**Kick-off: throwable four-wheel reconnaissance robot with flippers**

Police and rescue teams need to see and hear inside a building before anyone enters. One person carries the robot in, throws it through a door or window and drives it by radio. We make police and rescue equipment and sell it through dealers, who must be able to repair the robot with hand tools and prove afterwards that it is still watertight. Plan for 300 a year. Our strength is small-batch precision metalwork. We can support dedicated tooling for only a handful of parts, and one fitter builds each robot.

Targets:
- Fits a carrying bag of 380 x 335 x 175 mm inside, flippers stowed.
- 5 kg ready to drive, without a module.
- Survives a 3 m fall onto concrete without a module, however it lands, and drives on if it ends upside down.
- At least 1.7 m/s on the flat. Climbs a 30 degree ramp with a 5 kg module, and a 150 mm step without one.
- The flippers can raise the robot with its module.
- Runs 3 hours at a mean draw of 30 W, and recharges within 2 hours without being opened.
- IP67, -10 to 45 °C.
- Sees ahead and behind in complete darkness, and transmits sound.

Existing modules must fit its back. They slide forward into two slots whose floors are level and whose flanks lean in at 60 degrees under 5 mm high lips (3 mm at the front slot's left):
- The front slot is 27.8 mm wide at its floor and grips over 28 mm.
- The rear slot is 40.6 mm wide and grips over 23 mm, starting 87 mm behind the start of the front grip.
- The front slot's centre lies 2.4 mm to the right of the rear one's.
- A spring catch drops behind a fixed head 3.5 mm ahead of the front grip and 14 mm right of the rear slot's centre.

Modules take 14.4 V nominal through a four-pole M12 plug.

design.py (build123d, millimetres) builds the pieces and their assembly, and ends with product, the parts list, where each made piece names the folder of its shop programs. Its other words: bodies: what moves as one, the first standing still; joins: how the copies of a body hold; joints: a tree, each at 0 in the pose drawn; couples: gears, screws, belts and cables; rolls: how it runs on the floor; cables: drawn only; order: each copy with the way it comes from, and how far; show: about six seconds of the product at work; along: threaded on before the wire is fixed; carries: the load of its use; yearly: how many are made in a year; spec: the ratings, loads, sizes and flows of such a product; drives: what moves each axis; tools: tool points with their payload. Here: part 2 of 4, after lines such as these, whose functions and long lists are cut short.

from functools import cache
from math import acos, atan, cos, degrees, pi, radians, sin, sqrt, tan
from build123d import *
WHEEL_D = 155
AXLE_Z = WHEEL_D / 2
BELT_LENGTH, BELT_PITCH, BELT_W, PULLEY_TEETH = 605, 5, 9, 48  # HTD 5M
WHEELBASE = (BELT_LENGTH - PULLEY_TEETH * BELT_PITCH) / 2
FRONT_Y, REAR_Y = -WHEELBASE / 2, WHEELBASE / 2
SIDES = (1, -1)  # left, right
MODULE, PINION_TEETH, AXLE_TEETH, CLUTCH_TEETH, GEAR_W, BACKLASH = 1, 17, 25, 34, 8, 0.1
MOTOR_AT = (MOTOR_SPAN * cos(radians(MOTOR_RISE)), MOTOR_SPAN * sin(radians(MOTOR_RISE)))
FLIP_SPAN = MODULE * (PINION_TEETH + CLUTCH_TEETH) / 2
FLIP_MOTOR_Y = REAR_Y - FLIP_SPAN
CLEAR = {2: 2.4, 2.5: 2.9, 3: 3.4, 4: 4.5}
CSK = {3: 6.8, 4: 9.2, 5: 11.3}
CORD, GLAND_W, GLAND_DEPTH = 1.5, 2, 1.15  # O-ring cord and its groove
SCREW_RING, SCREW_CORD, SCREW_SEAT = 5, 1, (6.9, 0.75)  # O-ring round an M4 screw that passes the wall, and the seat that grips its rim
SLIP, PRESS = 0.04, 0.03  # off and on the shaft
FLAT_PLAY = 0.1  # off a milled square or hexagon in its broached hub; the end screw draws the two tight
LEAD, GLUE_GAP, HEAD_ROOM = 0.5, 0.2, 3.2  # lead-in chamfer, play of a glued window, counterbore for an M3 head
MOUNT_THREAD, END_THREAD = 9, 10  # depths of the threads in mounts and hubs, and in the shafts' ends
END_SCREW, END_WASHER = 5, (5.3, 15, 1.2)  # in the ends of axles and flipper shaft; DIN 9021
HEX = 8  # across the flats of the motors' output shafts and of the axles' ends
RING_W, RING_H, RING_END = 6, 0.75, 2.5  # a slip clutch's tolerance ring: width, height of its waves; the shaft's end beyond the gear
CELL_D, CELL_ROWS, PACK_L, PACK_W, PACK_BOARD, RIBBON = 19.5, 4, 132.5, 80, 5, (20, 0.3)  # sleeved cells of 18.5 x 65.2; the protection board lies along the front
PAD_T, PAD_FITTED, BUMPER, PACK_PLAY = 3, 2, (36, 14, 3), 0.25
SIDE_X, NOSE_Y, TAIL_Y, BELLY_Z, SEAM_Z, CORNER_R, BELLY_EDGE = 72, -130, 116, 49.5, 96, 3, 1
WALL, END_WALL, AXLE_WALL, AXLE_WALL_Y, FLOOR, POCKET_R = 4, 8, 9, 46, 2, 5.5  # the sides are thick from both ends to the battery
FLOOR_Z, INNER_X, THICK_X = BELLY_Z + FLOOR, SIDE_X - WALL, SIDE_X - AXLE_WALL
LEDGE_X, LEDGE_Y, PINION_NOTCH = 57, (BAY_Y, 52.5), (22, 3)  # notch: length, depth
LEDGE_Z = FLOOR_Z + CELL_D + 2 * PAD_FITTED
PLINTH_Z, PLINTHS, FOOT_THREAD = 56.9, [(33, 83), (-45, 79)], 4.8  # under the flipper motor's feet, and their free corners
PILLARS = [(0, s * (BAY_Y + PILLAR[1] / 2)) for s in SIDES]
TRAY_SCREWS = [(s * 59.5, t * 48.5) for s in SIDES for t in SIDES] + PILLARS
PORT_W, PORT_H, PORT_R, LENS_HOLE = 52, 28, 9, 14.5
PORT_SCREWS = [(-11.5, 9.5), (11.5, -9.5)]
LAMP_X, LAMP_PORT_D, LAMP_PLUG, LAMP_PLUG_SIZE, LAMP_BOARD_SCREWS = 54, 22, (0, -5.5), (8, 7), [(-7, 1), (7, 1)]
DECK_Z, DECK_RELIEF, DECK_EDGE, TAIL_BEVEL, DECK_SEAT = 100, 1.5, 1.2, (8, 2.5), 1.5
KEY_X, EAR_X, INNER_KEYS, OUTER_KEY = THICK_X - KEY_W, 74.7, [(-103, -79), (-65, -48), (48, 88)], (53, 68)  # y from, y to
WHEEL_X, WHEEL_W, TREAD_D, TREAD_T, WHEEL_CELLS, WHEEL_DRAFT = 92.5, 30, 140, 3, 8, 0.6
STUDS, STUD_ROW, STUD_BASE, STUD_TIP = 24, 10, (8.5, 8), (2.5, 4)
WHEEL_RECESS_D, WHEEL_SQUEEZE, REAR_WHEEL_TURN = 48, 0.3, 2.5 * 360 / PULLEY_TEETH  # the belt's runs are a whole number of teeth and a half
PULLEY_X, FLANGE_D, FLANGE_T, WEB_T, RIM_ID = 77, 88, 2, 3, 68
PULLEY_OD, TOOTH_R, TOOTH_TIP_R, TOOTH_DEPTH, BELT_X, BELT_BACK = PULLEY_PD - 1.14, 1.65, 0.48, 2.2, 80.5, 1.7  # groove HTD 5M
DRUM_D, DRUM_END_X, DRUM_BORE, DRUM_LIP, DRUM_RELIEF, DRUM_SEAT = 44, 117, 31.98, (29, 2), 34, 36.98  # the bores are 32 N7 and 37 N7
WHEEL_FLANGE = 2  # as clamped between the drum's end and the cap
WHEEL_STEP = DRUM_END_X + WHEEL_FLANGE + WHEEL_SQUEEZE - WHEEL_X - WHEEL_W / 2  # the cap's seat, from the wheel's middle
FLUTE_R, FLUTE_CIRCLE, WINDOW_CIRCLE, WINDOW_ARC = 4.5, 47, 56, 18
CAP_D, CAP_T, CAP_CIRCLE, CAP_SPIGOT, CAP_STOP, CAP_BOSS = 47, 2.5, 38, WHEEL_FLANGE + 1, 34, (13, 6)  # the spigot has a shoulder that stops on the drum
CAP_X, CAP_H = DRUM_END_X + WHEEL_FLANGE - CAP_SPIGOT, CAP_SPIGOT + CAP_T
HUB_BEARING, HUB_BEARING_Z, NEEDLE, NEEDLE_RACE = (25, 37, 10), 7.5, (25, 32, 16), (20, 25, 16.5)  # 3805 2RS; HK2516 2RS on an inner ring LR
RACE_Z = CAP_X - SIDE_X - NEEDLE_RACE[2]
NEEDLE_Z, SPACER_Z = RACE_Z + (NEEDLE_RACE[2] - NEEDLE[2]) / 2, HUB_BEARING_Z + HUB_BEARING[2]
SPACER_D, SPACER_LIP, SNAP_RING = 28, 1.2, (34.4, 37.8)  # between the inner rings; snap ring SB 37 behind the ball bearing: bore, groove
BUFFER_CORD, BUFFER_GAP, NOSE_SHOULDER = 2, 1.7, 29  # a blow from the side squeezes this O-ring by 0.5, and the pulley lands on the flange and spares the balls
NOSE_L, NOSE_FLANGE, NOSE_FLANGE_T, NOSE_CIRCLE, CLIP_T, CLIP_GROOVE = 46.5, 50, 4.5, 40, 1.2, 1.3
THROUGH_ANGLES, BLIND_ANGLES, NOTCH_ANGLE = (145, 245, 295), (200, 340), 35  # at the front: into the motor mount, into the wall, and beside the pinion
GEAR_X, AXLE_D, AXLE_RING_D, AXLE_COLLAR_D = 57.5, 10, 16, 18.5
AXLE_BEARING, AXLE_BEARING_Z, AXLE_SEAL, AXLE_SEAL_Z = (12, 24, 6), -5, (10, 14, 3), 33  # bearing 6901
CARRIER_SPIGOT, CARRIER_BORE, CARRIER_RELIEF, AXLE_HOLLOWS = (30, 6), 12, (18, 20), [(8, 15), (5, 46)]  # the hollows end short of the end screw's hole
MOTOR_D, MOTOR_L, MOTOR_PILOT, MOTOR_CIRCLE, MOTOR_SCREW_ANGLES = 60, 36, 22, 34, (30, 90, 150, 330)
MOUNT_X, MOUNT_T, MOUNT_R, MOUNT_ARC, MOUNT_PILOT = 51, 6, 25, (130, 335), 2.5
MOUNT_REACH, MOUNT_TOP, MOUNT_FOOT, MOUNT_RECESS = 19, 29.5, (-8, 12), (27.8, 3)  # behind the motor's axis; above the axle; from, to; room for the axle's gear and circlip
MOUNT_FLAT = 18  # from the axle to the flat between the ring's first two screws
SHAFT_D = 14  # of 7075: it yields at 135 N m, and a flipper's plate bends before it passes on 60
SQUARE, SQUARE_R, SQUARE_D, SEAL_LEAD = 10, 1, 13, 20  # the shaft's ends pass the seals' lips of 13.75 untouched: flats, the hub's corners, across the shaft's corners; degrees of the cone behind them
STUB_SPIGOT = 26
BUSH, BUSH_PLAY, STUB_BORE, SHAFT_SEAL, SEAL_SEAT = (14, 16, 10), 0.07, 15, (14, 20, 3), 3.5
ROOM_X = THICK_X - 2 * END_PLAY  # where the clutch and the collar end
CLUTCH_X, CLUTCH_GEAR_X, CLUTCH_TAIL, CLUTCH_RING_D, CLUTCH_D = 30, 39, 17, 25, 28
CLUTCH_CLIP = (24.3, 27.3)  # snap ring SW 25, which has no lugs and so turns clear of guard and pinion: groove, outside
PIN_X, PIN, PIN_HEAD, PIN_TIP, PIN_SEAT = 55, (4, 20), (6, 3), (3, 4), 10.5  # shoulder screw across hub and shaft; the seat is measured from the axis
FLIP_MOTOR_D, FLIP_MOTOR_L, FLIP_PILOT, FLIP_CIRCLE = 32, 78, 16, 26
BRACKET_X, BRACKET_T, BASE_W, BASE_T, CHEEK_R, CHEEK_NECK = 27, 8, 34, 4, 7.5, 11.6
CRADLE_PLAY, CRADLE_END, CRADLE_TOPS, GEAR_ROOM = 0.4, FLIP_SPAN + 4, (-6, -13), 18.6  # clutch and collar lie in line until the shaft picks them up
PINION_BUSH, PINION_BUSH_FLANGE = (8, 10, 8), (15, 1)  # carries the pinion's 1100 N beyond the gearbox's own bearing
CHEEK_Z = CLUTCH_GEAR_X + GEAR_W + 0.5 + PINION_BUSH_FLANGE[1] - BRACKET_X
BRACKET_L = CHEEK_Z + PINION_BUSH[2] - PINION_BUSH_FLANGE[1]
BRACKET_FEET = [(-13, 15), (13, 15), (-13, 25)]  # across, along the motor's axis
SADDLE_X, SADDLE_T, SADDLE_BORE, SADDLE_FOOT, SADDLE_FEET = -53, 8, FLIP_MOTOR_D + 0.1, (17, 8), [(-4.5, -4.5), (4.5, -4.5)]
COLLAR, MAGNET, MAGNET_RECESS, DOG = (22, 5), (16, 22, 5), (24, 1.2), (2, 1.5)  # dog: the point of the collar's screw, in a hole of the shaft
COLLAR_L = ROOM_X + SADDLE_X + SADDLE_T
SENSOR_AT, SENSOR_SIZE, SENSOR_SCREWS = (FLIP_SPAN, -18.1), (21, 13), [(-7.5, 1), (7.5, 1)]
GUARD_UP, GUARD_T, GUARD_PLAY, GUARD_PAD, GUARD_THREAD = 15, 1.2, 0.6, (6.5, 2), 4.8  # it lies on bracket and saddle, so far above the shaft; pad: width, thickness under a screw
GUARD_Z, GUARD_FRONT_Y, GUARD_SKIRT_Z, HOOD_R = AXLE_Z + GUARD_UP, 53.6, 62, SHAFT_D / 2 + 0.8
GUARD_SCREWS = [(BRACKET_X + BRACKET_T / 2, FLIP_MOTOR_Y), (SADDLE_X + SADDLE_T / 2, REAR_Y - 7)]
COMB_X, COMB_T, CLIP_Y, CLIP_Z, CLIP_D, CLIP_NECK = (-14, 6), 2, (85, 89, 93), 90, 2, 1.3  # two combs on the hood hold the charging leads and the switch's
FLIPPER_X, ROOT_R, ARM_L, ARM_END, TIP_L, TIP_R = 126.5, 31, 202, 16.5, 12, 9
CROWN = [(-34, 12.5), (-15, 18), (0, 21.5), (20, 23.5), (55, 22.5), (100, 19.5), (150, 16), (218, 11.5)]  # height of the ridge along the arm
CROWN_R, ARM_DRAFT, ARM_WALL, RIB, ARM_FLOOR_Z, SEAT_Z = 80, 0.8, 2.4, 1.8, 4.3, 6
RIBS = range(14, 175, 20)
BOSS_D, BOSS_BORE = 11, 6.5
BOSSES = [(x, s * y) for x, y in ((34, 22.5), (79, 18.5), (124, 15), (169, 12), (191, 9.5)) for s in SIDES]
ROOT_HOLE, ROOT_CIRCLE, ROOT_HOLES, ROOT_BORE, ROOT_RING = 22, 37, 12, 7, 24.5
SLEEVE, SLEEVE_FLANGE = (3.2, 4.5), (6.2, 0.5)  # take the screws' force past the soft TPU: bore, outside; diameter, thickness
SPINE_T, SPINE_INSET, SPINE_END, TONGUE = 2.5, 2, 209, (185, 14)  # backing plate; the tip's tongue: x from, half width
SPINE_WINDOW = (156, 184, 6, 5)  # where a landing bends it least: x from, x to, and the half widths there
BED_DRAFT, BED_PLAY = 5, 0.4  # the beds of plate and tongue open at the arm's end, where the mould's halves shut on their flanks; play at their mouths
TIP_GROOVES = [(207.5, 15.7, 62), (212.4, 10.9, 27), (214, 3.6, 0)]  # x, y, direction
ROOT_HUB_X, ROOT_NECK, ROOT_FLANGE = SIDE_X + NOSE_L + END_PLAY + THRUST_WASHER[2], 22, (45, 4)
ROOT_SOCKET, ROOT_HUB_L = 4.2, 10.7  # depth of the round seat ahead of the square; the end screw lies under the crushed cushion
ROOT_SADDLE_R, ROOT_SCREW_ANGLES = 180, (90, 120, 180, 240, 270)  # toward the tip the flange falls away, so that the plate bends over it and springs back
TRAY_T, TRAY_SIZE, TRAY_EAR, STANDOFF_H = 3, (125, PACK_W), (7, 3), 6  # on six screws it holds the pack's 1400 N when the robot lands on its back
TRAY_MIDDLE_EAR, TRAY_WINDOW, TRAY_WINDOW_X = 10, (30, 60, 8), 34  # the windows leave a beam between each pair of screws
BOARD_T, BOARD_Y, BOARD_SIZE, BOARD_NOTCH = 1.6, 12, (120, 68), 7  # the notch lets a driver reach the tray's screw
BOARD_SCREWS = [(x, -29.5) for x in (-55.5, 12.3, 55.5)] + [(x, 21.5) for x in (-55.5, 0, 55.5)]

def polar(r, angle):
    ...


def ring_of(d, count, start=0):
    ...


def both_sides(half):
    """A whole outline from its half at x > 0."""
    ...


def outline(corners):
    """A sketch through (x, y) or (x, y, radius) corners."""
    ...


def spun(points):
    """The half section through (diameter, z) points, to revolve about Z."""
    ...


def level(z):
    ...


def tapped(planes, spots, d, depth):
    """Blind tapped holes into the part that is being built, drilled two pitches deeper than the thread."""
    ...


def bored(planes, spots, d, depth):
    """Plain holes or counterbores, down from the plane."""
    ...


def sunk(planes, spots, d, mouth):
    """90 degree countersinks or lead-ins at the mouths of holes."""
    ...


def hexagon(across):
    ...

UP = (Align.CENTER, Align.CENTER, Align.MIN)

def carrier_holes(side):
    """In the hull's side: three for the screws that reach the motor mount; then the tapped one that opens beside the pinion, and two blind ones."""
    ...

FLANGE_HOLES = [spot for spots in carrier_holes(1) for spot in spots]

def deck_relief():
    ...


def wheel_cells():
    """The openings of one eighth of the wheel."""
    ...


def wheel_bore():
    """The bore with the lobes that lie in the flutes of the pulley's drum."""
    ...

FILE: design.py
def make_wheel():
    """Airless wheel; z = 0 is its middle, +z its outer side. The cap's screws pass through the flange in its bore."""
    half, step = WHEEL_W / 2, WHEEL_STEP
    with BuildPart() as stud:
        with BuildSketch(Plane.YZ.offset(TREAD_D / 2 - 0.5)):
            Rectangle(*STUD_BASE)
        with BuildSketch(Plane.YZ.offset(WHEEL_D / 2)):
            Rectangle(*STUD_TIP)
        loft(ruled=True)
    with BuildPart() as cores:
        extrude(level(half) * wheel_cells(), -half, taper=WHEEL_DRAFT)
        mirror(about=Plane.XY)
    with BuildPart() as wheel:
        Cylinder(TREAD_D / 2, WHEEL_W, rotation=(0, 0, 180 / STUDS))
        chamfer(wheel.edges().filter_by(GeomType.CIRCLE), 0.6)
        extrude(level(-half) * wheel_bore(), DRUM_END_X - WHEEL_X, taper=WHEEL_DRAFT, mode=Mode.SUBTRACT)
        with BuildSketch(level(step)):  # round the cap's shoulder, with notches for its screws
            Circle(CAP_STOP / 2 + 0.2)
            with PolarLocations(CAP_CIRCLE / 4, len(CAP_SCREWS)):
                SlotCenterToCenter(CAP_CIRCLE / 2, CLEAR[3])
        extrude(amount=-half, mode=Mode.SUBTRACT)
        with Locations((0, 0, step)):
            Cone(WHEEL_RECESS_D / 2 - 0.1, WHEEL_RECESS_D / 2 + 0.1, half - step, align=UP, mode=Mode.SUBTRACT)
        with PolarLocations(0, WHEEL_CELLS):
            add(cores.part, mode=Mode.SUBTRACT)
        with Locations((0, 0, -STUD_ROW), Location((0, 0, 0), (0, 0, 180 / STUDS)), (0, 0, STUD_ROW)), PolarLocations(0, STUDS):
            add(stud.part)
    return wheel.part


PULLEY_W, DRUM_L = WHEEL_X - PULLEY_X, DRUM_END_X - PULLEY_X
TOOTH_CIRCLE = PULLEY_OD - 2 * (TOOTH_DEPTH - TOOTH_R)
CAP_SCREWS = ring_of(CAP_CIRCLE, 4)


BALL_SEAT = tuple(SIDE_X + z - PULLEY_X for z in (HUB_BEARING_Z, SPACER_Z))
SNAP_GROOVE = (SNAP_RING[1], BALL_SEAT[0] - CLIP_GROOVE, BALL_SEAT[0])


def pulley_section():
    (lip, thick), seat, shoulder = DRUM_LIP, SIDE_X + NEEDLE_Z - PULLEY_X, BALL_SEAT[1]
    return [(DRUM_SEAT, 0.3), (DRUM_SEAT + 0.6, 0), (FLANGE_D - 1, 0), (FLANGE_D, LEAD), (FLANGE_D, FLANGE_T - LEAD), (FLANGE_D - 1, FLANGE_T), (PULLEY_OD, FLANGE_T),
            (PULLEY_OD, PULLEY_W - LEAD), (PULLEY_OD - 1, PULLEY_W), (DRUM_D, PULLEY_W), (DRUM_D, DRUM_L - LEAD), (DRUM_D - 1, DRUM_L), (DRUM_BORE + 0.6, DRUM_L),
            (DRUM_BORE, DRUM_L - LEAD), (DRUM_BORE, seat), (lip, seat), (lip, seat - thick), (DRUM_RELIEF, seat - thick - (DRUM_RELIEF - lip) / 2), (DRUM_RELIEF, shoulder), (DRUM_SEAT, shoulder)]


def pulley_window():
    """One of the windows in the web."""
    with BuildSketch() as window:
        with PolarLocations(WINDOW_CIRCLE / 2, 1, 180 / WHEEL_CELLS):
            SlotCenterToCenter(WINDOW_CIRCLE * sin(radians(WINDOW_ARC / 2)), 2 * FLUTE_R, rotation=90)
    return window.sketch


@cache
def pulley_teeth():
    """Round grooves whose mouths flare over rounded tips."""
    with BuildSketch() as toothed:
        Circle(PULLEY_OD / 2)
        with PolarLocations(TOOTH_CIRCLE / 2, PULLEY_TEETH):
            Circle(TOOTH_R, mode=Mode.SUBTRACT)
        fillet(toothed.vertices().filter_by(lambda corner: corner.center().length > TOOTH_CIRCLE / 2), TOOTH_TIP_R)
    return toothed.sketch


def make_pulley():
    """Belt pulley and wheel hub in one, the same on all four corners."""
    with BuildPart() as pulley:
        revolve(spun(pulley_section()))
        with BuildSketch(level(WEB_T)):
            Circle(RIM_ID / 2)
            Circle(DRUM_D / 2, mode=Mode.SUBTRACT)
        extrude(amount=PULLEY_W, mode=Mode.SUBTRACT)
        with BuildSketch(level(FLANGE_T)):
            Circle(FLANGE_D / 2)
            add(pulley_teeth(), mode=Mode.SUBTRACT)
        extrude(amount=PULLEY_W, mode=Mode.SUBTRACT)
        with BuildSketch():
            with PolarLocations(0, WHEEL_CELLS):
                add(pulley_window())
        extrude(amount=WEB_T, mode=Mode.SUBTRACT)
        with BuildSketch(level(PULLEY_W)):  # flutes for the wheel's lobes; they end short of the ball bearing
            with PolarLocations(FLUTE_CIRCLE / 2, WHEEL_CELLS, 180 / WHEEL_CELLS):
                Circle(FLUTE_R)
        extrude(amount=DRUM_L, mode=Mode.SUBTRACT)
        groove(*SNAP_GROOVE, DRUM_RELIEF)
        tapped(level(DRUM_L), CAP_SCREWS, 3, MOUNT_THREAD)
    return pulley.part


def cap_holes():
    bored(level(CAP_H), CAP_SCREWS, CLEAR[3], CAP_T)
    sunk(level(CAP_H), CAP_SCREWS, CLEAR[3], CSK[3])


def cap_rim():
    """From the spigot's end round to the outer face."""
    d, stop = DRUM_BORE - SLIP, CAP_SPIGOT - WHEEL_FLANGE
    return [(d - 0.6, 0), (d, 0.3), (d, stop), (CAP_STOP, stop), (CAP_STOP, CAP_SPIGOT), (CAP_D, CAP_SPIGOT), (CAP_D, CAP_H - LEAD), (CAP_D - 1, CAP_H)]


def drive_cap_section():
    (boss, reach), mouth = CAP_BOSS, CSK[END_SCREW]
    return [(HEX, LEAD - reach), (HEX + 2 * LEAD, -reach), (boss - 1, -reach), (boss, LEAD - reach), (boss, 0), *cap_rim(), (mouth, CAP_H), (HEX, CAP_H - (mouth - HEX) / 2)]


def make_drive_cap():
    """Sits on the front axle's hexagon; drives the pulley, and clamps the wheel. Its screws lie flush, for the flipper to land on."""
    with BuildPart() as cap:
        revolve(spun(drive_cap_section()))
        with BuildSketch():  # room for the carrier's nose
            Circle(DRUM_LIP[0] / 2)
            Circle(CAP_BOSS[0] / 2, mode=Mode.SUBTRACT)
        extrude(amount=CAP_SPIGOT, mode=Mode.SUBTRACT)
        extrude(level(-CAP_BOSS[1]) * hexagon(HEX), CAP_BOSS[1] + CAP_H, mode=Mode.SUBTRACT)
        cap_holes()
    return cap.part


def clamp_ring_section():
    return [(DRUM_LIP[0], 0), *cap_rim(), (DRUM_LIP[0], CAP_H)]


def make_clamp_ring():
    """Clamps a rear wheel."""
    with BuildPart() as ring:
        revolve(spun(clamp_ring_section()))
        cap_holes()
    return ring.part


def spacer_section():
    bore, lip, length = HUB_BEARING[0] + 0.1, NEEDLE_RACE[0] + 0.2, RACE_Z - SPACER_Z
    return [(bore, 0.3), (bore + 0.6, 0), (SPACER_D, 0), (SPACER_D, length - 0.3), (SPACER_D - 0.6, length), (lip, length), (lip, length - SPACER_LIP), (bore, length - SPACER_LIP)]


def make_bearing_spacer():
    """Reaches over the nose's step, from the ball bearing's inner ring to the needles' race."""
    with BuildPart() as spacer:
        revolve(spun(spacer_section()))
    return spacer.part


def make_belt():
    inner = PULLEY_OD / 2  # the teeth run all round, and are drawn on the free runs only
    with BuildPart() as belt:
        with BuildSketch():
            SlotCenterToCenter(WHEELBASE, PULLEY_OD + 2 * BELT_BACK)
            SlotCenterToCenter(WHEELBASE, PULLEY_OD, mode=Mode.SUBTRACT)
            with GridLocations(BELT_PITCH, 2 * (inner - 0.55), int(WHEELBASE / BELT_PITCH) - 6, 2):
                Circle(1.5)
        extrude(amount=BELT_W)
    return belt.part


# ================================================================ gears
def teeth(count):
    """Involute spur gear outline, a tooth on +x."""
    pitch = MODULE * count / 2
    base, tip, root = pitch * cos(radians(20)), pitch + MODULE, pitch - 1.25 * MODULE
    involute = lambda r: tan(acos(base / r)) - acos(base / r)
    half = lambda r: degrees((pi * MODULE / 2 - BACKLASH) / (2 * pitch) + involute(pitch) - involute(max(r, base)))
    low = max(base, root)
    radii = (low, (low + tip) / 2, tip)
    with BuildSketch() as gear:
        with BuildLine():
            for k in range(count):
                at, following = 360 * k / count, 360 * (k + 1) / count
                for s in SIDES:
                    ThreePointArc([polar(r, at + s * half(r)) for r in radii])
                    if root < base:
                        Line(polar(root, at + s * half(root)), polar(base, at + s * half(base)))
                Line(polar(tip, at - half(tip)), polar(tip, at + half(tip)))
                Line(polar(root, at + half(root)), polar(root, following - half(root)))
        make_face()
    return gear.sketch


def gear_section(count, bore):
    tip = MODULE * (count + 2)
    return [(bore, 0.3), (bore + 0.6, 0), (tip - 0.6, 0), (tip, 0.3), (tip, GEAR_W - 0.3), (tip - 0.6, GEAR_W), (bore + 0.6, GEAR_W), (bore, GEAR_W - 0.3)]


def gear(count, bore, hexagonal=False):
    with BuildPart() as wheel:
        revolve(spun(gear_section(count, bore)))
        extrude(teeth(count), GEAR_W, mode=Mode.INTERSECT)
        if hexagonal:
            extrude(hexagon(bore), GEAR_W, mode=Mode.SUBTRACT)
    return wheel.part


def make_pinion():
    """The flipper clutch's slip torque puts 110 MPa on the flats of its bore."""
    return gear(PINION_TEETH, HEX, True)


def make_axle_gear():
    return gear(AXLE_TEETH, AXLE_RING_D)


def make_clutch_gear():
    return gear(CLUTCH_TEETH, CLUTCH_RING_D)


def groove(d, z0, z1, beyond):
    revolve(spun([(d, z0), (beyond, z0), (beyond, z1), (d, z1)]), mode=Mode.SUBTRACT)


def ring_grooves(d, z):
    """In the seat of a slipping gear that begins at z: for its tolerance ring, and for its circlip (DIN 471 on the axle, SW on the clutch). Diameter, z from, z to."""
    land, (root, width) = (GEAR_W - RING_W) / 2, {AXLE_RING_D: (15.2, 1.1), CLUTCH_RING_D: (CLUTCH_CLIP[0], CLIP_GROOVE)}[d]
    return [(d - 2 * RING_H, z + land, z + GEAR_W - land), (root, z - width, z)]


# ================================================================ front axle
NOSE_CLIP = (19, CAP_X - SIDE_X, CAP_X - SIDE_X + CLIP_GROOVE)  # DIN 471
AXLE_X = GEAR_X - RING_END
AXLE_L, AXLE_SHOULDER = CAP_X + CAP_H - 3.3 - AXLE_X, CAP_X - CAP_BOSS[1] - AXLE_X  # it ends under the countersunk head
AXLE_JOURNAL = tuple(SIDE_X + AXLE_BEARING_Z + z - AXLE_X for z in (0, AXLE_BEARING[2]))
AXLE_GROOVES, AXLE_COLLAR_Z = ring_grooves(AXLE_RING_D, RING_END), RING_END + GEAR_W + 0.1
GEAR_SEAT, BEARING_SEAT = AXLE_RING_D - SLIP, AXLE_BEARING[0] + 0.01


def nose_profile(spigot, reach):
    """The outside of a carrier or stub, from its spigot to its tip. The flange's inner edge leads the deck in."""
    flange, thick, ball, race = NOSE_FLANGE, NOSE_FLANGE_T, HUB_BEARING[0] - 0.01, NEEDLE_RACE[0] - 0.01
    shoulder, step = HUB_BEARING_Z - BUFFER_GAP, RACE_Z - SPACER_LIP - 0.3
    return [(spigot - 1, -reach), (spigot - SLIP, -reach + 0.8), (spigot - SLIP, 0), (flange - 1.6, 0), (flange, 0.8), (flange, thick - 0.3), (flange - 0.6, thick), (NOSE_SHOULDER, thick),
            (NOSE_SHOULDER, shoulder), (ball, shoulder), (ball, step - 1), (ball - 1, step), (race, step), (race, NOSE_L - 0.3), (race - 0.6, NOSE_L)]


def flange_holes():
    bored(level(NOSE_FLANGE_T), FLANGE_HOLES, CLEAR[4], NOSE_FLANGE_T)
    sunk(level(NOSE_FLANGE_T), FLANGE_HOLES, CLEAR[4], CSK[4])


def carrier_section():
    (spigot, reach), (relief, depth), seal, bearing = CARRIER_SPIGOT, CARRIER_RELIEF, AXLE_SEAL[1], AXLE_BEARING[1]
    floor = AXLE_BEARING_Z + AXLE_BEARING[2] + 0.3  # the axle's bearing floats
    return [(bearing, LEAD - reach), (bearing + 0.6, -reach), *nose_profile(spigot, reach), (seal + 0.8, NOSE_L), (seal, NOSE_L - 0.7), (seal, AXLE_SEAL_Z), (CARRIER_BORE, AXLE_SEAL_Z),
            (CARRIER_BORE, depth + (relief - CARRIER_BORE) / 2), (relief, depth), (relief, floor), (bearing, floor)]


CARRIER_GLAND = (CARRIER_SPIGOT[0] - 2.4, -3, -1)  # diameter, z from, z to


def make_carrier():
    """The hollow axle of a front wheel; the driven axle runs through it."""
    with BuildPart() as carrier:
        revolve(spun(carrier_section()))
        groove(*CARRIER_GLAND, CARRIER_SPIGOT[0])
        groove(*NOSE_CLIP, NEEDLE_RACE[0] + 1)
        flange_holes()
    return carrier.part


def axle_section(stock=0):
    """stock: left on the seats' diameters for the grinder."""
    (start, end), collar, shoulder, (gear_seat, seat, shank) = AXLE_JOURNAL, AXLE_COLLAR_Z, AXLE_SHOULDER, (d + stock for d in (GEAR_SEAT, BEARING_SEAT, AXLE_D))
    return [(0, 0), (GEAR_SEAT - 1, 0), (gear_seat, LEAD), (gear_seat, collar), (AXLE_COLLAR_D, collar), (AXLE_COLLAR_D, collar + 1), (15, collar + 1), (15, start), (seat, start), (seat, end),
            (shank, end + 1.5), (shank, shoulder - 0.6), (AXLE_D - 0.3, shoulder), (HEX + 0.8, shoulder), (HEX + 0.8, AXLE_L - 0.6), (HEX - 0.4, AXLE_L), (0, AXLE_L)]


def make_axle():
    with BuildPart() as shaft:
        revolve(spun(axle_section()))
        for size in AXLE_GROOVES:
            groove(*size, AXLE_COLLAR_D)
        with BuildSketch(level(AXLE_SHOULDER)):
            Circle(AXLE_D)
            add(hexagon(HEX - FLAT_PLAY), mode=Mode.SUBTRACT)
        extrude(amount=AXLE_L - AXLE_SHOULDER, mode=Mode.SUBTRACT)
        tapped(level(AXLE_L), [(0, 0)], END_SCREW, END_THREAD)
        for d, depth in AXLE_HOLLOWS:
            bored(level(depth), [(0, 0)], d, depth)
    return shaft.part


MOUNT_H = THICK_X - MOUNT_X


def mount_holes(side):
    """Motor screws and carrier screws."""
    return ([(side * (MOTOR_AT[0] + x), MOTOR_AT[1] + y) for x, y in (polar(MOTOR_CIRCLE / 2, a) for a in MOTOR_SCREW_ANGLES)],
            carrier_holes(side)[0])


def make_left_mount():
    """Holds the wheel motor at its distance from the axle. Its foot clocks it on the floor, and its pilot centres it in the carrier's bore. The origin lies on the axle, at the motor's face."""
    (first, last), (toe, heel) = MOUNT_ARC, MOUNT_FOOT
    shoulder, sole, back = SEAM_Z - AXLE_Z - 0.2, FLOOR_Z + 0.1 - AXLE_Z, MOTOR_AT[0] + MOUNT_REACH
    with BuildPart() as mount:
        with BuildSketch():  # the half ring that stands on the hull's wall
            Circle(MOUNT_R)
            add(outline([(0, 0), polar(50, last), (50, 50), polar(50, first)]), mode=Mode.SUBTRACT)
        extrude(amount=MOUNT_H + MOUNT_PILOT)
        pilot, end = CARRIER_SPIGOT[0] - SLIP, MOUNT_H + MOUNT_PILOT
        revolve(spun([(pilot, MOUNT_H), (3 * MOUNT_R, MOUNT_H), (3 * MOUNT_R, end), (pilot - 0.6, end), (pilot, end - 0.3)]), mode=Mode.SUBTRACT)
        with BuildSketch():  # the motor plate
            Circle(MOUNT_R)
            add(outline([(toe - 10, sole + 9), (toe, sole), (heel, sole), (back, -7, 6), (back, 20, 6), (MOTOR_AT[0] + 5, MOUNT_TOP, 6), (6, MOUNT_TOP), (0, 0)]))
        extrude(amount=MOUNT_T)
        extrude(outline([(-30, shoulder), (-6, shoulder, 6), (MOTOR_AT[0] - 5, MOUNT_TOP), (-30, MOUNT_TOP)]), MOUNT_H, mode=Mode.SUBTRACT)
        with BuildSketch():
            with PolarLocations(MOUNT_FLAT, 1, sum(THROUGH_ANGLES[:2]) / 2):
                Rectangle(MOUNT_R, 2 * MOUNT_R, align=(Align.MIN, Align.CENTER))
        extrude(amount=MOUNT_H, mode=Mode.SUBTRACT)
        motor_screws, carrier_screws = mount_holes(1)
        face = level(MOUNT_T)
        bored(face, [MOTOR_AT], MOTOR_PILOT, MOUNT_T)
        bored(level(end), [(0, 0)], MOUNT_RECESS[0], end - MOUNT_T + MOUNT_RECESS[1])
        bored(face, motor_screws, CLEAR[3], MOUNT_T)
        bored(face, motor_screws, 6, HEAD_ROOM)
        tapped(level(MOUNT_H), carrier_screws, 4, MOUNT_THREAD)
        bored(level(MOUNT_H), carrier_screws, *SCREW_SEAT)
    return mount.part


def make_right_mount():
    with BuildPart() as mount:
        add(make_left_mount().mirror(Plane.YZ))
    return mount.part


# ================================================================ rear axle and flipper drive
STUB_GLAND = (STUB_SPIGOT - 2.4, -4, -2)
BUSH_Z = (SEAL_SEAT - AXLE_WALL, NOSE_L - LEAD - BUSH[2])


def stub_section():
    (_, bore, length), seal, (inner, outer) = BUSH, SHAFT_SEAL[1], BUSH_Z
    return [(seal, 0.4 - AXLE_WALL), (seal + 0.6, -AXLE_WALL), *nose_profile(STUB_SPIGOT, AXLE_WALL), (bore + 0.6, NOSE_L), (bore, NOSE_L - 0.3), (bore, outer), (STUB_BORE, outer),
            (STUB_BORE, inner + length), (bore, inner + length), (bore, inner), (seal, inner)]


def make_stub():
    """The hollow axle of a rear wheel; the flipper shaft runs through it."""
    with BuildPart() as stub:
        revolve(spun(stub_section()))
        groove(*STUB_GLAND, STUB_SPIGOT)
        groove(*NOSE_CLIP, NEEDLE_RACE[0] + 1)
        flange_holes()
    return stub.part


SHAFT_END_X, SQUARE_X, DOG_X = ROOT_HUB_X + ROOT_HUB_L - 0.3, ROOT_HUB_X + ROOT_SOCKET, COLLAR[1] / 2 - ROOM_X


def radial(r, z):
    """A plane that faces away from a shaft's axis, toward +y; its x runs along the shaft."""
    return Plane((0, r, z), x_dir=(0, 0, 1), z_dir=(0, 1, 0))


def shaft_section():
    half = [(SHAFT_D, SQUARE_X - (SHAFT_D - SQUARE_D) / 2 / tan(radians(SEAL_LEAD))), (SQUARE_D, SQUARE_X), (SQUARE_D, SHAFT_END_X - LEAD), (SQUARE_D - 2 * LEAD, SHAFT_END_X), (0, SHAFT_END_X)]
    return [(d, -z) for d, z in reversed(half)] + half


def make_flipper_shaft():
    """The stubs go on over its ends, so the seals' lips meet only a cone and the plain shaft; both cross holes lie further in."""
    with BuildPart() as shaft:
        revolve(spun(shaft_section()))
        for s in SIDES:
            end = Plane((0, 0, s * SHAFT_END_X), x_dir=(1, 0, 0), z_dir=(0, 0, s))
            with BuildSketch(end):
                Circle(SHAFT_D)
                Rectangle(SQUARE - FLAT_PLAY, SQUARE - FLAT_PLAY, mode=Mode.SUBTRACT)
            extrude(amount=SQUARE_X - SHAFT_END_X, mode=Mode.SUBTRACT)
            tapped(end, [(0, 0)], END_SCREW, END_THREAD)
        bored(radial(SHAFT_D / 2, PIN_X), [(0, 0)], PIN[0], SHAFT_D)
        bored(radial(SHAFT_D / 2, DOG_X), [(0, 0)], DOG[0] + 0.1, DOG[1])
        sunk(radial(SHAFT_D / 2, DOG_X), [(0, 0)], DOG[0] + 0.1, DOG[0] + 0.7)
        for s in SIDES:  # lead-ins for the pin
            sunk(Plane((0, s * SHAFT_D / 2, PIN_X), z_dir=(0, s, 0)), [(0, 0)], PIN[0], PIN[0] + 2 * LEAD)
    return shaft.part


CLUTCH_L, CLUTCH_GEAR_Z = ROOM_X - CLUTCH_X, CLUTCH_GEAR_X - CLUTCH_X
CLUTCH_GROOVES = ring_grooves(CLUTCH_RING_D, CLUTCH_GEAR_Z)


def clutch_hub_section():
    bore, seat, start, end = SHAFT_D + SLIP, CLUTCH_RING_D - SLIP, CLUTCH_GEAR_Z - RING_END - LEAD, CLUTCH_GEAR_Z + GEAR_W + 0.1
    return [(bore, 0.3), (bore + 0.6, 0), (CLUTCH_TAIL, 0), (CLUTCH_TAIL, start), (seat - 1, start), (seat, start + LEAD), (seat, end), (CLUTCH_D, end), (CLUTCH_D, CLUTCH_L - LEAD), (CLUTCH_D - 1, CLUTCH_L),
            (bore + 1.4, CLUTCH_L), (bore, CLUTCH_L - 0.7)]


def make_clutch_hub():
    """Carries the clutch gear on its tolerance ring; a shoulder screw pins it to the flipper shaft."""
    with BuildPart() as hub:
        revolve(spun(clutch_hub_section()))
        for size in CLUTCH_GROOVES:
            groove(*size, CLUTCH_D)
        top = radial(CLUTCH_D / 2, PIN_X - CLUTCH_X)
        bored(top, [(0, 0)], PIN_HEAD[0] + 0.5, CLUTCH_D / 2 - PIN_SEAT)
        bored(top, [(0, 0)], PIN[0], CLUTCH_D / 2 - PIN_SEAT + PIN[1] + 0.3)
        bored(top, [(0, 0)], PIN_TIP[0], CLUTCH_D)
    return hub.part


def collar_section():
    (d, length), bore, seat = COLLAR, SHAFT_D + SLIP, MAGNET[0] - 0.06
    return [(bore, 0), (d - 1, 0), (d, LEAD), (d, length), (seat, length), (seat, COLLAR_L - 0.3), (seat - 0.6, COLLAR_L), (bore + 0.8, COLLAR_L), (bore, COLLAR_L - 0.4)]


def make_magnet_collar():
    """Carries the angle magnet, whose pole mark lies at the screw; its long end lies in the saddle."""
    with BuildPart() as collar:
        revolve(spun(collar_section()))
        bored(radial(COLLAR[0] / 2, COLLAR[1] / 2), [(0, 0)], 3, COLLAR[0] / 2)
    return collar.part


FOOT = AXLE_Z - PLINTH_Z
BASE_TOP = BASE_T - FOOT
BASE_FACE, GUARD_FACE = (Plane((0, up, 0), x_dir=(-1, 0, 0), z_dir=(0, 1, 0)) for up in (BASE_TOP, GUARD_UP))
BRACKET_GUARD_HOLE, SADDLE_GUARD_HOLE = ([(FLIP_MOTOR_Y - y, x - start)] for (x, y), start in zip(GUARD_SCREWS, (BRACKET_X, SADDLE_X)))


def feet(spots):
    """Countersunk holes, which centre a foot on the blind threads of its plinth."""
    spots = [(-across, along) for across, along in spots]
    bored(BASE_FACE, spots, CLEAR[3], BASE_T)
    sunk(BASE_FACE, spots, CLEAR[3], CSK[3])


def cradled(corners, d):
    """An outline, hollowed round the flipper shaft for a part of that diameter."""
    with BuildSketch() as sketch:
        add(outline(corners))
        with Locations((FLIP_SPAN, 0)):
            Circle(d / 2 + CRADLE_PLAY, mode=Mode.SUBTRACT)
    return sketch.sketch

def make_motor_bracket():
    """Holds the flipper motor by its face, and its shaft's end in a cheek beyond the pinion; plate and cheek cradle the clutch. The origin lies on the motor's axis, +x toward the flipper shaft."""
    base, neck, r, end, (high, low) = BASE_W / 2, CHEEK_NECK / 2, CHEEK_R, CRADLE_END, CRADLE_TOPS
    cheek = both_sides([(neck, -7, 4.2), (r, -3, 3), (r, r, r - 0.5)])
    with BuildPart() as bracket:
        extrude(cradled([(-base, -FOOT), (end, -FOOT), (end, high), (15, high, 4.2), (15, GUARD_UP, 5), (-15, GUARD_UP, 5), (-15, high, 4.2), (-base, -12, 3)], CLUTCH_TAIL), BRACKET_T)
        extrude(cradled([(-base, BASE_TOP), (-base, -FOOT), (end, -FOOT), (end, low), (neck, low, 4.2), *cheek, (-neck, BASE_TOP, 3.2)], CLUTCH_D), BRACKET_L)
        with Locations((-base, BASE_TOP, BRACKET_T)):  # room for the pinion, and for the gear
            Box(2 * BASE_W, 2 * FOOT, CHEEK_Z - BRACKET_T, align=Align.MIN, mode=Mode.SUBTRACT)
        extrude(Plane.XZ.offset(GEAR_ROOM) * outline([(base, BRACKET_T, 4), (end, BRACKET_T), (end, CHEEK_Z), (base, CHEEK_Z, 4)]), -GEAR_ROOM, mode=Mode.SUBTRACT)
        face = level(BRACKET_T)
        bored(face, [(0, 0)], FLIP_PILOT, BRACKET_T)
        bored(level(BRACKET_L), [(0, 0)], PINION_BUSH[1], BRACKET_L - CHEEK_Z)
        bored(face, ring_of(FLIP_CIRCLE, 4, 45), CLEAR[3], BRACKET_T)
        bored(face, ring_of(FLIP_CIRCLE, 4, 45), 6, HEAD_ROOM)
        feet(BRACKET_FEET)
        tapped(GUARD_FACE, BRACKET_GUARD_HOLE, 2.5, GUARD_THREAD)
    return bracket.part


SENSOR_HOLES = [(SENSOR_AT[0] - x, SENSOR_AT[1] + y) for x, y in SENSOR_SCREWS]


def make_motor_saddle():
    """Rings the far end of the flipper motor and the magnet collar, and carries the angle board and one end of the guard."""
    r, small = FLIP_MOTOR_D / 2 + 2, SENSOR_SIZE[0] / 2
    with BuildPart() as saddle:
        with BuildSketch() as plate:
            Circle(r)
            add(outline([(-r, -FOOT), (FLIP_SPAN + small, -FOOT), (FLIP_SPAN + small, GUARD_UP, 13), (0, GUARD_UP), (-r, 0)]))
            fillet(plate.vertices().sort_by_distance((small, GUARD_UP, 0))[0], 3.2)
        extrude(amount=SADDLE_T)
        with Locations((0, -FOOT, 0)):
            Box(SADDLE_FOOT[0], BASE_T, SADDLE_FOOT[1], align=(Align.CENTER, Align.MIN, Align.MAX))
        face = level(SADDLE_T)
        bored(face, [(0, 0)], SADDLE_BORE, SADDLE_T)
        bored(face, [(FLIP_SPAN, 0)], MAGNET[0] + 2 * CRADLE_PLAY, SADDLE_T)
        bored(level(MAGNET_RECESS[1]), [(FLIP_SPAN, 0)], *MAGNET_RECESS)
        bored(face, SENSOR_HOLES, 2, SADDLE_T)
        feet(SADDLE_FEET)
        tapped(GUARD_FACE, SADDLE_GUARD_HOLE, 2.5, GUARD_THREAD)
    return saddle.part


def across(x):
    """A plane across the robot, whose x is the robot's y and whose y is its z."""
    return Plane.YZ.offset(x)


def make_guard():
    """Keeps all leads from the flipper's drive: a roof and two walls close the gears' corner of the hull, and a hood with two combs covers the shaft."""
    t, play, (pad, pad_t), hood = GUARD_T, GUARD_PLAY, GUARD_PAD, HOOD_R + GUARD_T
    start, wall, top = SADDLE_X + SADDLE_T + play, BRACKET_X + play, GUARD_Z + GUARD_T
    front, back, gear_r = REAR_Y - hood, TAIL_Y - END_WALL - play, MODULE * (CLUTCH_TEETH + 2) / 2 + play
    gear_x, gear_w, (_, (ear_x, ear_y)) = CLUTCH_GEAR_X - 1, GEAR_W + 2, GUARD_SCREWS
    with BuildPart() as guard:
        with BuildSketch(level(GUARD_Z)):  # roof
            add(offset(deck_relief(), amount=-play, mode=Mode.PRIVATE))
            add(outline([(wall, GUARD_FRONT_Y), (SIDE_X, GUARD_FRONT_Y), (SIDE_X, TAIL_Y), (wall, TAIL_Y)]), mode=Mode.INTERSECT)
        extrude(amount=t)
        with BuildSketch(across(gear_x - t)):  # blister over the clutch gear
            with Locations((REAR_Y, AXLE_Z)):
                Circle(gear_r + t)
            add(outline([(0, GUARD_Z), (TAIL_Y, GUARD_Z), (TAIL_Y, SEAM_Z + DECK_RELIEF - LEAD), (0, SEAM_Z + DECK_RELIEF - LEAD)]), mode=Mode.INTERSECT)
        extrude(amount=gear_w + 2 * t)
        with Locations(across(gear_x) * Pos(REAR_Y, AXLE_Z)):
            Cylinder(gear_r, gear_w, align=UP, mode=Mode.SUBTRACT)
        near, low, step, far = BRACKET_X + BRACKET_T + play, PLINTH_Z + BASE_T + play, LEDGE_X - play, KEY_X - play
        extrude(Plane.XZ.offset(-GUARD_FRONT_Y) * outline([(near, low), (step, low), (step, LEDGE_Z + play), (far, LEDGE_Z + play), (far, top), (near, top)]), -t)  # ahead of the pinion
        extrude(across(wall) * outline([(front, AXLE_Z), (REAR_Y + HOOD_R, AXLE_Z), (REAR_Y + HOOD_R, GUARD_SKIRT_Z), (back, GUARD_SKIRT_Z), (back, top), (front, top)]), t)  # beside the gear
        with BuildSketch(across(start)):  # hood and its skirt
            with Locations((REAR_Y, AXLE_Z)):
                Circle(hood)
                Rectangle(2 * hood, hood, align=(Align.CENTER, Align.MAX), mode=Mode.SUBTRACT)
            add(outline([(REAR_Y + HOOD_R, GUARD_SKIRT_Z), (REAR_Y + hood, GUARD_SKIRT_Z), (REAR_Y + hood, AXLE_Z), (REAR_Y + HOOD_R, AXLE_Z)]))
        extrude(amount=wall + t - start)
        for x in COMB_X:
            with BuildSketch(across(x)):
                add(outline([(front, AXLE_Z), (CLIP_Y[-1] + 3, AXLE_Z), (CLIP_Y[-1] + 3, GUARD_Z), (front, GUARD_Z)]))
                with Locations([(y, CLIP_Z) for y in CLIP_Y]):
                    Circle(CLIP_D / 2, mode=Mode.SUBTRACT)
                    Rectangle(CLIP_NECK, GUARD_UP, align=(Align.CENTER, Align.MIN), mode=Mode.SUBTRACT)
            extrude(amount=COMB_T / 2, both=True)
        extrude(across(start) * outline([(front, AXLE_Z), (ear_y + pad / 2, AXLE_Z), (ear_y + pad / 2, GUARD_Z), (front, GUARD_Z)]), pad_t)  # up to the ear on the saddle
        with BuildSketch(level(GUARD_Z)):
            with Locations(GUARD_SCREWS):
                Circle(pad / 2)
            with Locations((ear_x, ear_y)):
                Rectangle(start + pad_t - ear_x, pad, align=(Align.MIN, Align.CENTER))
        extrude(amount=pad_t)
        with Locations(across(start) * Pos(REAR_Y, AXLE_Z)):
            Cylinder(HOOD_R, wall + t - start, align=UP, mode=Mode.SUBTRACT)
        bored(level(GUARD_Z + pad_t), GUARD_SCREWS, CLEAR[2.5], pad_t)
    return guard.part


# ================================================================ flipper
ROOT_SCREWS = [polar(ROOT_CIRCLE / 2, a) for a in ROOT_SCREW_ANGLES]
ARM_SLOPE = degrees(atan((ROOT_R - ARM_END) / ARM_L))


def arm_outline(inset, end):
    """The flipper's outline from its round root to a square end."""
    r = ROOT_R - inset
    tangent = polar(r, 90 - ARM_SLOPE)
    half = tangent[1] - (end - tangent[0]) * tan(radians(ARM_SLOPE))
    with BuildSketch() as sketch:
        with BuildLine():
            ThreePointArc(tangent, (-r, 0), (tangent[0], -tangent[1]))
            Polyline(tangent, (end, half), (end, -half), (tangent[0], -tangent[1]))
        make_face()
    face = sketch.sketch.face()
    return Sketch([face if face.normal_at().Z > 0 else -face])


@cache
def crown():
    """All that lies under the flipper's arched outer face."""
    reach = ROOT_R + 4
    drop = CROWN_R - sqrt(CROWN_R ** 2 - reach ** 2)
    with BuildPart() as under:
        for x, high in CROWN:
            with BuildSketch(Plane.YZ.offset(x)):
                with BuildLine():
                    ThreePointArc((-reach, high - drop), (0, high), (reach, high - drop))
                    Polyline((reach, high - drop), (reach, -2), (-reach, -2), (-reach, high - drop))
                make_face()
        loft()
    return under.part


def arm_pockets():
    with BuildSketch() as pockets:
        add(arm_outline(ARM_WALL + 0.3, ARM_L - ARM_WALL))
        with Locations((-6, 0)):
            Rectangle(ROOT_R, 2 * ROOT_R, align=(Align.MAX, Align.CENTER), mode=Mode.SUBTRACT)
        Circle(ROOT_RING, mode=Mode.SUBTRACT)
        with Locations((RIBS[0], 0)):
            Rectangle(ARM_L, ARM_WALL, align=(Align.MIN, Align.CENTER), mode=Mode.SUBTRACT)
        with Locations([(x, 0) for x in RIBS]):
            Rectangle(RIB, 2 * ROOT_R, mode=Mode.SUBTRACT)
        with Locations(BOSSES):
            Circle(BOSS_D / 2, mode=Mode.SUBTRACT)
    return pockets.sketch


def flipper_recesses():
    """What the mould's flat half forms: the bed of the backing plate and of the tip's tongue, and the coring of the root."""
    start, half = TONGUE[0] - BED_PLAY, TONGUE[1] + BED_PLAY
    with BuildPart() as cores:
        extrude(arm_outline(SPINE_INSET - BED_PLAY, ARM_L + 6), SPINE_T, taper=BED_DRAFT)
        extrude(level(SPINE_T) * outline([(start, -half), (ARM_L + 2, -half), (ARM_L + 2, half), (start, half)]), ARM_FLOOR_Z - SPINE_T, taper=BED_DRAFT)
        with BuildSketch(level(SPINE_T)):
            SlotArc(CenterArc((0, 0), (ROOT_RING + ROOT_R - ARM_WALL) / 2 - 0.3, 116, 128, mode=Mode.PRIVATE), 4)
        extrude(amount=8.5, taper=ARM_DRAFT)
    return cores.part


def make_flipper():
    top, seat = 25, SEAT_Z - SLEEVE_FLANGE[1]
    with BuildPart() as pockets:  # drawn upside down, narrowing toward their floors
        for pocket in arm_pockets().faces().filter_by(lambda face: face.area > 5):
            floor = SEAT_Z if pocket.bounding_box().max.X > TONGUE[0] else ARM_FLOOR_Z
            extrude(pocket, top - floor, taper=ARM_DRAFT)
    with BuildPart() as arm:
        extrude(arm_outline(0, ARM_L), top, taper=ARM_DRAFT)
        with Locations(Location((0, 0, top), (180, 0, 0))):
            add(pockets.part, mode=Mode.SUBTRACT)
        flare = 2 * (top - seat) * tan(radians(ARM_DRAFT))
        for spots, d in ((BOSSES, BOSS_BORE), (ring_of(ROOT_CIRCLE, ROOT_HOLES), ROOT_BORE - flare)):
            with Locations([(x, y, seat) for x, y in spots]):
                Cone(d / 2, (d + flare) / 2, top - seat, align=UP, mode=Mode.SUBTRACT)
        with Locations((0, 0, SPINE_T)):
            Cone(ROOT_HOLE / 2 + 0.1, ROOT_HOLE / 2 + 0.4, top - SPINE_T, align=UP, mode=Mode.SUBTRACT)
        bored(level(seat), BOSSES + ROOT_SCREWS, SLEEVE[1], seat)
        add(flipper_recesses(), mode=Mode.SUBTRACT)
        add(crown(), mode=Mode.INTERSECT)
    return arm.part


def tip_recesses():
    """The bed of the backing plate's end, and the coring behind it."""
    with BuildPart() as cores:
        extrude(outline([(ARM_L - 20, -11.2), (SPINE_END + 0.2, -11.2, 4), (SPINE_END + 0.2, 11.2, 4), (ARM_L - 20, 11.2)]), SPINE_T, taper=2)
        with BuildSketch(level(SPINE_T)):
            with Locations((ARM_L + 4.8, 0)):
                SlotOverall(19, 4, rotation=90)
        extrude(amount=5.5, taper=2)
    return cores.part


def make_flipper_tip():
    end = ARM_L + TIP_L
    with BuildPart() as tip:
        with BuildSketch():
            add(outline([(ARM_L, -ARM_END), (end, -ARM_END + 1, TIP_R), (end, ARM_END - 1, TIP_R), (ARM_L, ARM_END)]))
            with Locations([Location((x, s * y), s * way) for x, y, way in TIP_GROOVES for s in SIDES]):
                Rectangle(3.6, 1.5, mode=Mode.SUBTRACT)
        extrude(amount=15, taper=ARM_DRAFT)
        add(crown(), mode=Mode.INTERSECT)
        extrude(level(SPINE_T) * outline([(TONGUE[0], -TONGUE[1], 1), (ARM_L + 1, -TONGUE[1]), (ARM_L + 1, TONGUE[1]), (TONGUE[0], TONGUE[1], 1)]), ARM_FLOOR_Z - SPINE_T)
        add(tip_recesses(), mode=Mode.SUBTRACT)
        bored(level(ARM_FLOOR_Z), BOSSES[-2:], SLEEVE[1], ARM_FLOOR_Z)
    return tip.part


def make_flipper_plate():
    """The backing plate that carries the flipper's load: stiff edgewise, where it drives, and a leaf spring sideways."""
    x0, x1, w0, w1 = SPINE_WINDOW
    with BuildPart() as plate:
        with BuildSketch():
            add(arm_outline(SPINE_INSET, ARM_L - 0.5))
            add(outline([(ARM_L - 5, -11), (SPINE_END, -11, 4), (SPINE_END, 11, 4), (ARM_L - 5, 11)]))
            Circle(ROOT_HOLE / 2 + 0.1, mode=Mode.SUBTRACT)
            add(outline([(x0, -w0, 4), (x1, -w1, 4), (x1, w1, 4), (x0, w0, 4)]), mode=Mode.SUBTRACT)
        extrude(amount=SPINE_T)
        bored(level(SPINE_T), ROOT_SCREWS, CLEAR[3], SPINE_T)
        bored(level(SPINE_T), BOSSES, 3, SPINE_T)
    return plate.part


ROOT_FACE, ROOT_PILOT = FLIPPER_X - ROOT_HUB_X, ROOT_HOLE - 0.1


def root_hub_section():
    (flange, thick), pilot, face, top = ROOT_FLANGE, ROOT_PILOT, ROOT_FACE, ROOT_HUB_L
    bore = SHAFT_D + SLIP
    return [(bore, 0.3), (bore + 0.6, 0), (ROOT_NECK - 1, 0), (ROOT_NECK, LEAD), (ROOT_NECK, face - thick), (flange - 1, face - thick), (flange, face - thick + LEAD),
            (flange, face), (pilot, face), (pilot, top - LEAD), (pilot - 1, top), (SQUARE, top), (SQUARE, ROOT_SOCKET), (bore, ROOT_SOCKET)]


def saddle_drop(x):
    """How far the hub's flange has fallen away from the plate, x toward the flipper's tip."""
    return ROOT_SADDLE_R - sqrt(ROOT_SADDLE_R ** 2 - x ** 2)


def make_root_hub():
    """Sits on the shaft's square; x runs along the arm."""
    reach = ROOT_FLANGE[0] / 2 + 1
    with BuildPart() as saddle:
        with BuildSketch(Plane.XZ):
            with BuildLine():
                ThreePointArc([(x, ROOT_FACE - saddle_drop(x)) for x in (0, reach / 2, reach)])
                Polyline((reach, ROOT_FACE - saddle_drop(reach)), (reach, ROOT_HUB_L), (0, ROOT_HUB_L), (0, ROOT_FACE))
            make_face()
        extrude(amount=reach, both=True)
        Cylinder(ROOT_PILOT / 2, ROOT_HUB_L, align=UP, mode=Mode.SUBTRACT)
    with BuildPart() as hub:
        revolve(spun(root_hub_section()))
        add(saddle.part, mode=Mode.SUBTRACT)
        with BuildSketch():
            RectangleRounded(SQUARE, SQUARE, SQUARE_R)
        extrude(amount=ROOT_HUB_L, mode=Mode.SUBTRACT)
        bored(level(ROOT_FACE), ROOT_SCREWS, 3, ROOT_FLANGE[1])
    return hub.part


# ================================================================ battery tray and boards
STANDOFF_HOLE = 4.2


def make_tray():
    """Presses the battery onto its pads, and carries the main board."""
    w, h, (ear, beyond) = TRAY_SIZE[0] / 2, TRAY_SIZE[1] / 2, TRAY_EAR
    outer, middle = TRAY_SCREWS[0][1] + beyond, PILLARS[0][1] + beyond
    quarter = [(w, outer, 1.5), (w - ear, outer, 1.5), (w - ear, h, 3), (TRAY_MIDDLE_EAR / 2, h, 3), (TRAY_MIDDLE_EAR / 2, middle, 1.5)]
    with BuildPart() as tray:
        with BuildSketch():
            add(outline(both_sides([(x, -y, r) for x, y, r in reversed(quarter)] + quarter)))
            with Locations([(s * TRAY_WINDOW_X, 0) for s in SIDES]):
                RectangleRounded(*TRAY_WINDOW, mode=Mode.SUBTRACT)
        extrude(amount=TRAY_T)
        bored(level(TRAY_T), TRAY_SCREWS, CLEAR[2.5], TRAY_T)
        bored(level(TRAY_T), [(x, y + BOARD_Y) for x, y in BOARD_SCREWS], STANDOFF_HOLE, TRAY_T)
    return tray.part


def make_battery_bumper():
    """Rubber of 70 Shore A. Two lie on each side of the pack, and give a tenth of their thickness to its 1400 N."""
    with BuildPart() as bumper:
        with BuildSketch():
            RectangleRounded(*BUMPER[:2], 2)
        extrude(amount=BUMPER[2])
    return bumper.part


def make_battery_pad():
    """Microcellular polyurethane, 50 kPa at 25%; at its free size."""
    with BuildPart() as pad:
        with BuildSketch():
            RectangleRounded(120, PACK_W - 8, 4)
        extrude(amount=PAD_T)
    return pad.part


def make_main_board():
    with BuildPart() as board:
        with BuildSketch():
            RectangleRounded(*BOARD_SIZE, 3)
            with Locations((0, BOARD_SIZE[1] / 2)):
                Circle(BOARD_NOTCH / 2, mode=Mode.SUBTRACT)
        extrude(amount=BOARD_T)
        bored(level(BOARD_T), BOARD_SCREWS, 3.2, BOARD_T)
    return board.part


def make_eye_board():
    """Infrared lamps and microphone round a camera's lens."""
    with BuildPart() as board:
        with BuildSketch():
            RectangleRounded(PORT_W - 1, PORT_H - 1, PORT_R - 0.5)
            Circle(LENS_HOLE / 2, mode=Mode.SUBTRACT)
        extrude(amount=BOARD_T)
        bored(level(BOARD_T), PORT_SCREWS, 2.2, BOARD_T)
    return board.part


def make_lamp_board():
    with BuildPart() as board:
        Cylinder(LAMP_PORT_D / 2 - 0.5, BOARD_T, align=UP)
        bored(level(BOARD_T), LAMP_BOARD_SCREWS, 2.2, BOARD_T)
    return board.part


def make_angle_board():
    with BuildPart() as board:
        with BuildSketch():
            RectangleRounded(*SENSOR_SIZE, 2)
        extrude(amount=BOARD_T)
        bored(level(BOARD_T), SENSOR_SCREWS, 2.2, BOARD_T)
    return board.part


# ================================================================ bought parts
STEM_L, PANEL_NUT_H = 7, 2  # the M6 stems of antenna and vent


def hex_socket(across, z, depth):
    with Locations((0, 0, z)):
        add(Solid.extrude(hexagon(across).face(), (0, 0, -depth)), mode=Mode.SUBTRACT)


def shank(d, length):
    return [(0, -length), (0.76 * d, -length), (d, 0.12 * d - length)]


@cache
def make_cap_screw(d, length):
    """ISO 4762"""
    head, key = {2: (3.8, 1.5), 2.5: (4.5, 2), 3: (5.5, 2.5), 4: (7, 3)}[d]
    with BuildPart() as screw:
        revolve(spun([*shank(d, length), (d, 0), (head, 0), (head, 0.9 * d), (head - 0.2 * d, d), (0, d)]))
        hex_socket(key, d, 0.55 * d)
    return screw.part


@cache
def make_button_screw(d, length):
    """ISO 7380"""
    head, high, key = 1.9 * d, 0.55 * d, {3: 2, 4: 2.5, 5: 3}[d]
    with BuildPart() as screw:
        with BuildSketch(Plane.XZ):
            with BuildLine():
                Polyline((0.65 * key, high), (0, high), *[(u / 2, z) for u, z in shank(d, length)], (d / 2, 0), (head / 2, 0), (head / 2, 0.25))
                RadiusArc((head / 2, 0.25), (0.65 * key, high), -d)
            make_face()
        revolve()
        hex_socket(key, high, 0.55 * key)
    return screw.part


@cache
def make_countersunk_screw(d, length):
    """ISO 10642"""
    with BuildPart() as screw:
        revolve(spun([*shank(d, length), (d, -0.62 * d), (2.24 * d, 0), (0, 0)]))
        hex_socket({3: 2, 4: 2.5, 5: 3}[d], 0, 0.37 * d)
    return screw.part


def make_set_screw():
    """ISO 4028 M3 x 5; z = 0 is its point."""
    with BuildPart() as screw:
        revolve(spun([(0, 0), (DOG[0], 0), (DOG[0], DOG[1] + 0.2), (3, DOG[1] + 0.7), (3, 5), (0, 5)]))
        hex_socket(1.5, 5, 1.5)
    return screw.part


def make_shoulder_screw():
    (d, length), (head, high), (tip, thread_length) = PIN, PIN_HEAD, PIN_TIP
    with BuildPart() as screw:
        revolve(spun([*shank(tip, length + thread_length), (tip, -length), (d - 0.6, -length), (d - 0.02, 0.3 - length), (d - 0.02, 0), (head, 0), (head, high), (0, high)]))
        hex_socket(2, high, 1.6)
    return screw.part


def make_nut(d, across, height):
    with BuildPart() as nut:
        with BuildSketch():
            RegularPolygon(across / 2, 6, major_radius=False)
            Circle(d / 2, mode=Mode.SUBTRACT)
        extrude(amount=height)
        edge = min(0.09 * across, 0.3 * height)
        revolve(spun([(0, 0), (across, 0), (1.3 * across, edge), (1.3 * across, height - edge), (across, height), (0, height)]), mode=Mode.INTERSECT)
    return nut.part


@cache
def make_ring(bore, d, height):
    """Washers, bearing rings, plain bushes, magnets and discs."""
    with BuildPart() as ring:
        revolve(spun([(bore, 0), (d, 0), (d, height), (bore, height)]))
    return ring.part


def make_inner_ring(bearing):
    return make_ring(bearing[0], bearing[0] + 3.8, bearing[2])


def make_outer_ring(bearing):
    """With its balls and seals."""
    bore, d, width = bearing
    with BuildPart() as ring:
        revolve(spun([(bore + 3.9, 0.3), (d - 3.6, 0.3), (d - 3.6, 0), (d, 0), (d, width), (d - 3.6, width), (d - 3.6, width - 0.3), (bore + 3.9, width - 0.3)]))
    return ring.part


def make_needle_bearing():
    """Drawn cup, with its needles and seals."""
    bore, d, width = NEEDLE
    with BuildPart() as cup:
        revolve(spun([(bore + SLIP, 0), (d - 1.6, 0), (d, 0.8), (d, width - 0.8), (d - 1.6, width), (bore + SLIP, width)]))
    return cup.part


def make_lip_seal(seal):
    """Radial shaft seal, its lip at its free size and toward the water, which is at +z."""
    bore, d, width = seal
    case = min(1.2, (d - bore) / 6)
    with BuildPart() as ring:
        revolve(spun([(d, width), (d, 0), (bore + 0.6, 0), (bore + 0.6, 0.45 * width), (bore - 0.25, 0.7 * width), (bore + 0.8, 0.9 * width), (bore + 0.6 + 1.5 * case, 0.9 * width),
                      (bore + 0.6 + 1.5 * case, case), (d - 2 * case, case), (d - 2 * case, width)]))
    return ring.part


def make_pinion_bush():
    (bore, d, length), (flange, thick) = PINION_BUSH, PINION_BUSH_FLANGE
    with BuildPart() as bush:
        revolve(spun([(bore + SLIP, -thick), (flange, -thick), (flange, 0), (d + PRESS, 0), (d + PRESS, length - thick), (bore + SLIP, length - thick)]))
    return bush.part


@cache
def make_circlip(bore, d, gap, thick=CLIP_T):
    with BuildPart() as clip:
        add(make_ring(bore, d, thick))
        Box(gap, d, thick, align=(Align.CENTER, Align.MIN, Align.MIN), mode=Mode.SUBTRACT)
    return clip.part


@cache
def make_o_ring(bore, cord=CORD):
    with BuildPart() as ring:
        Torus((bore + cord) / 2, cord / 2)
    return ring.part


def make_cord_ring(opening):
    """An O-ring as it lies in the groove round an opening; z = 0 is its middle."""
    path = Wire(offset(opening, amount=1 + GLAND_W / 2).edges().filter_by(lambda edge: edge.length > 0.01))
    with BuildPart() as ring:
        with BuildSketch(Plane(path @ 0, z_dir=path % 0)):
            Circle(CORD / 2)
        sweep(path=path)
    return ring.part


@cache
def make_sleeve():
    """Flanged spacer; z = 0 stands on the flipper's plate."""
    (bore, d), (flange, thick), length = SLEEVE, SLEEVE_FLANGE, SEAT_Z - SPINE_T
    with BuildPart() as sleeve:
        revolve(spun([(bore, 0), (d, 0), (d, length - thick), (flange, length - thick), (flange, length), (bore, length)]))
    return sleeve.part


def make_tolerance_ring(d):
    """A slit band of spring steel, drawn as fitted and without its waves"""
    return make_circlip(d - 2 * RING_H - PRESS, d + PRESS, 1, RING_W)


def gearmotor(section, pilot, screws):
    """Case of a planetary gearmotor: its face at z = 0, the body below."""
    with BuildPart() as case:
        revolve(spun([*section, (pilot - SLIP, 0), (pilot - SLIP, 3), (10.1, 3), (10.1, -6), (0, -6)]))
        bored(Plane.XY, screws, 3, 6.5)
    return case.part


def make_wheel_motor():
    d = MOTOR_D
    return gearmotor([(0, -MOTOR_L), (d - 4, -MOTOR_L), (d, 2 - MOTOR_L), (d, -15), (d - 2, -15), (d - 2, -14), (d, -14), (d, -1), (d - 2, 0)], MOTOR_PILOT, ring_of(MOTOR_CIRCLE, 6, 30))


def make_flipper_motor():
    d = FLIP_MOTOR_D
    return gearmotor([(0, -FLIP_MOTOR_L), (d - 1, -FLIP_MOTOR_L), (d, 0.5 - FLIP_MOTOR_L), (d, -37), (d - 2, -37), (d - 2, -36), (d, -36), (d, -0.5), (d - 1, 0)], FLIP_PILOT, ring_of(FLIP_CIRCLE, 4, 45))


def make_output(shoulder, end=None):
    """Output shaft of a gearmotor, with its hexagon; end: of a round journal beyond it."""
    d = HEX - SLIP
    with BuildPart() as shaft:
        revolve(spun([(0, -5.95), (10, -5.95), (10, shoulder), (0, shoulder)]))
        extrude(level(shoulder) * hexagon(d), GEAR_W)
        if end:
            revolve(spun([(0, shoulder + GEAR_W), (d - 0.01, shoulder + GEAR_W), (d - 0.01, end - LEAD), (d - 1, end), (0, end)]))
    return shaft.part
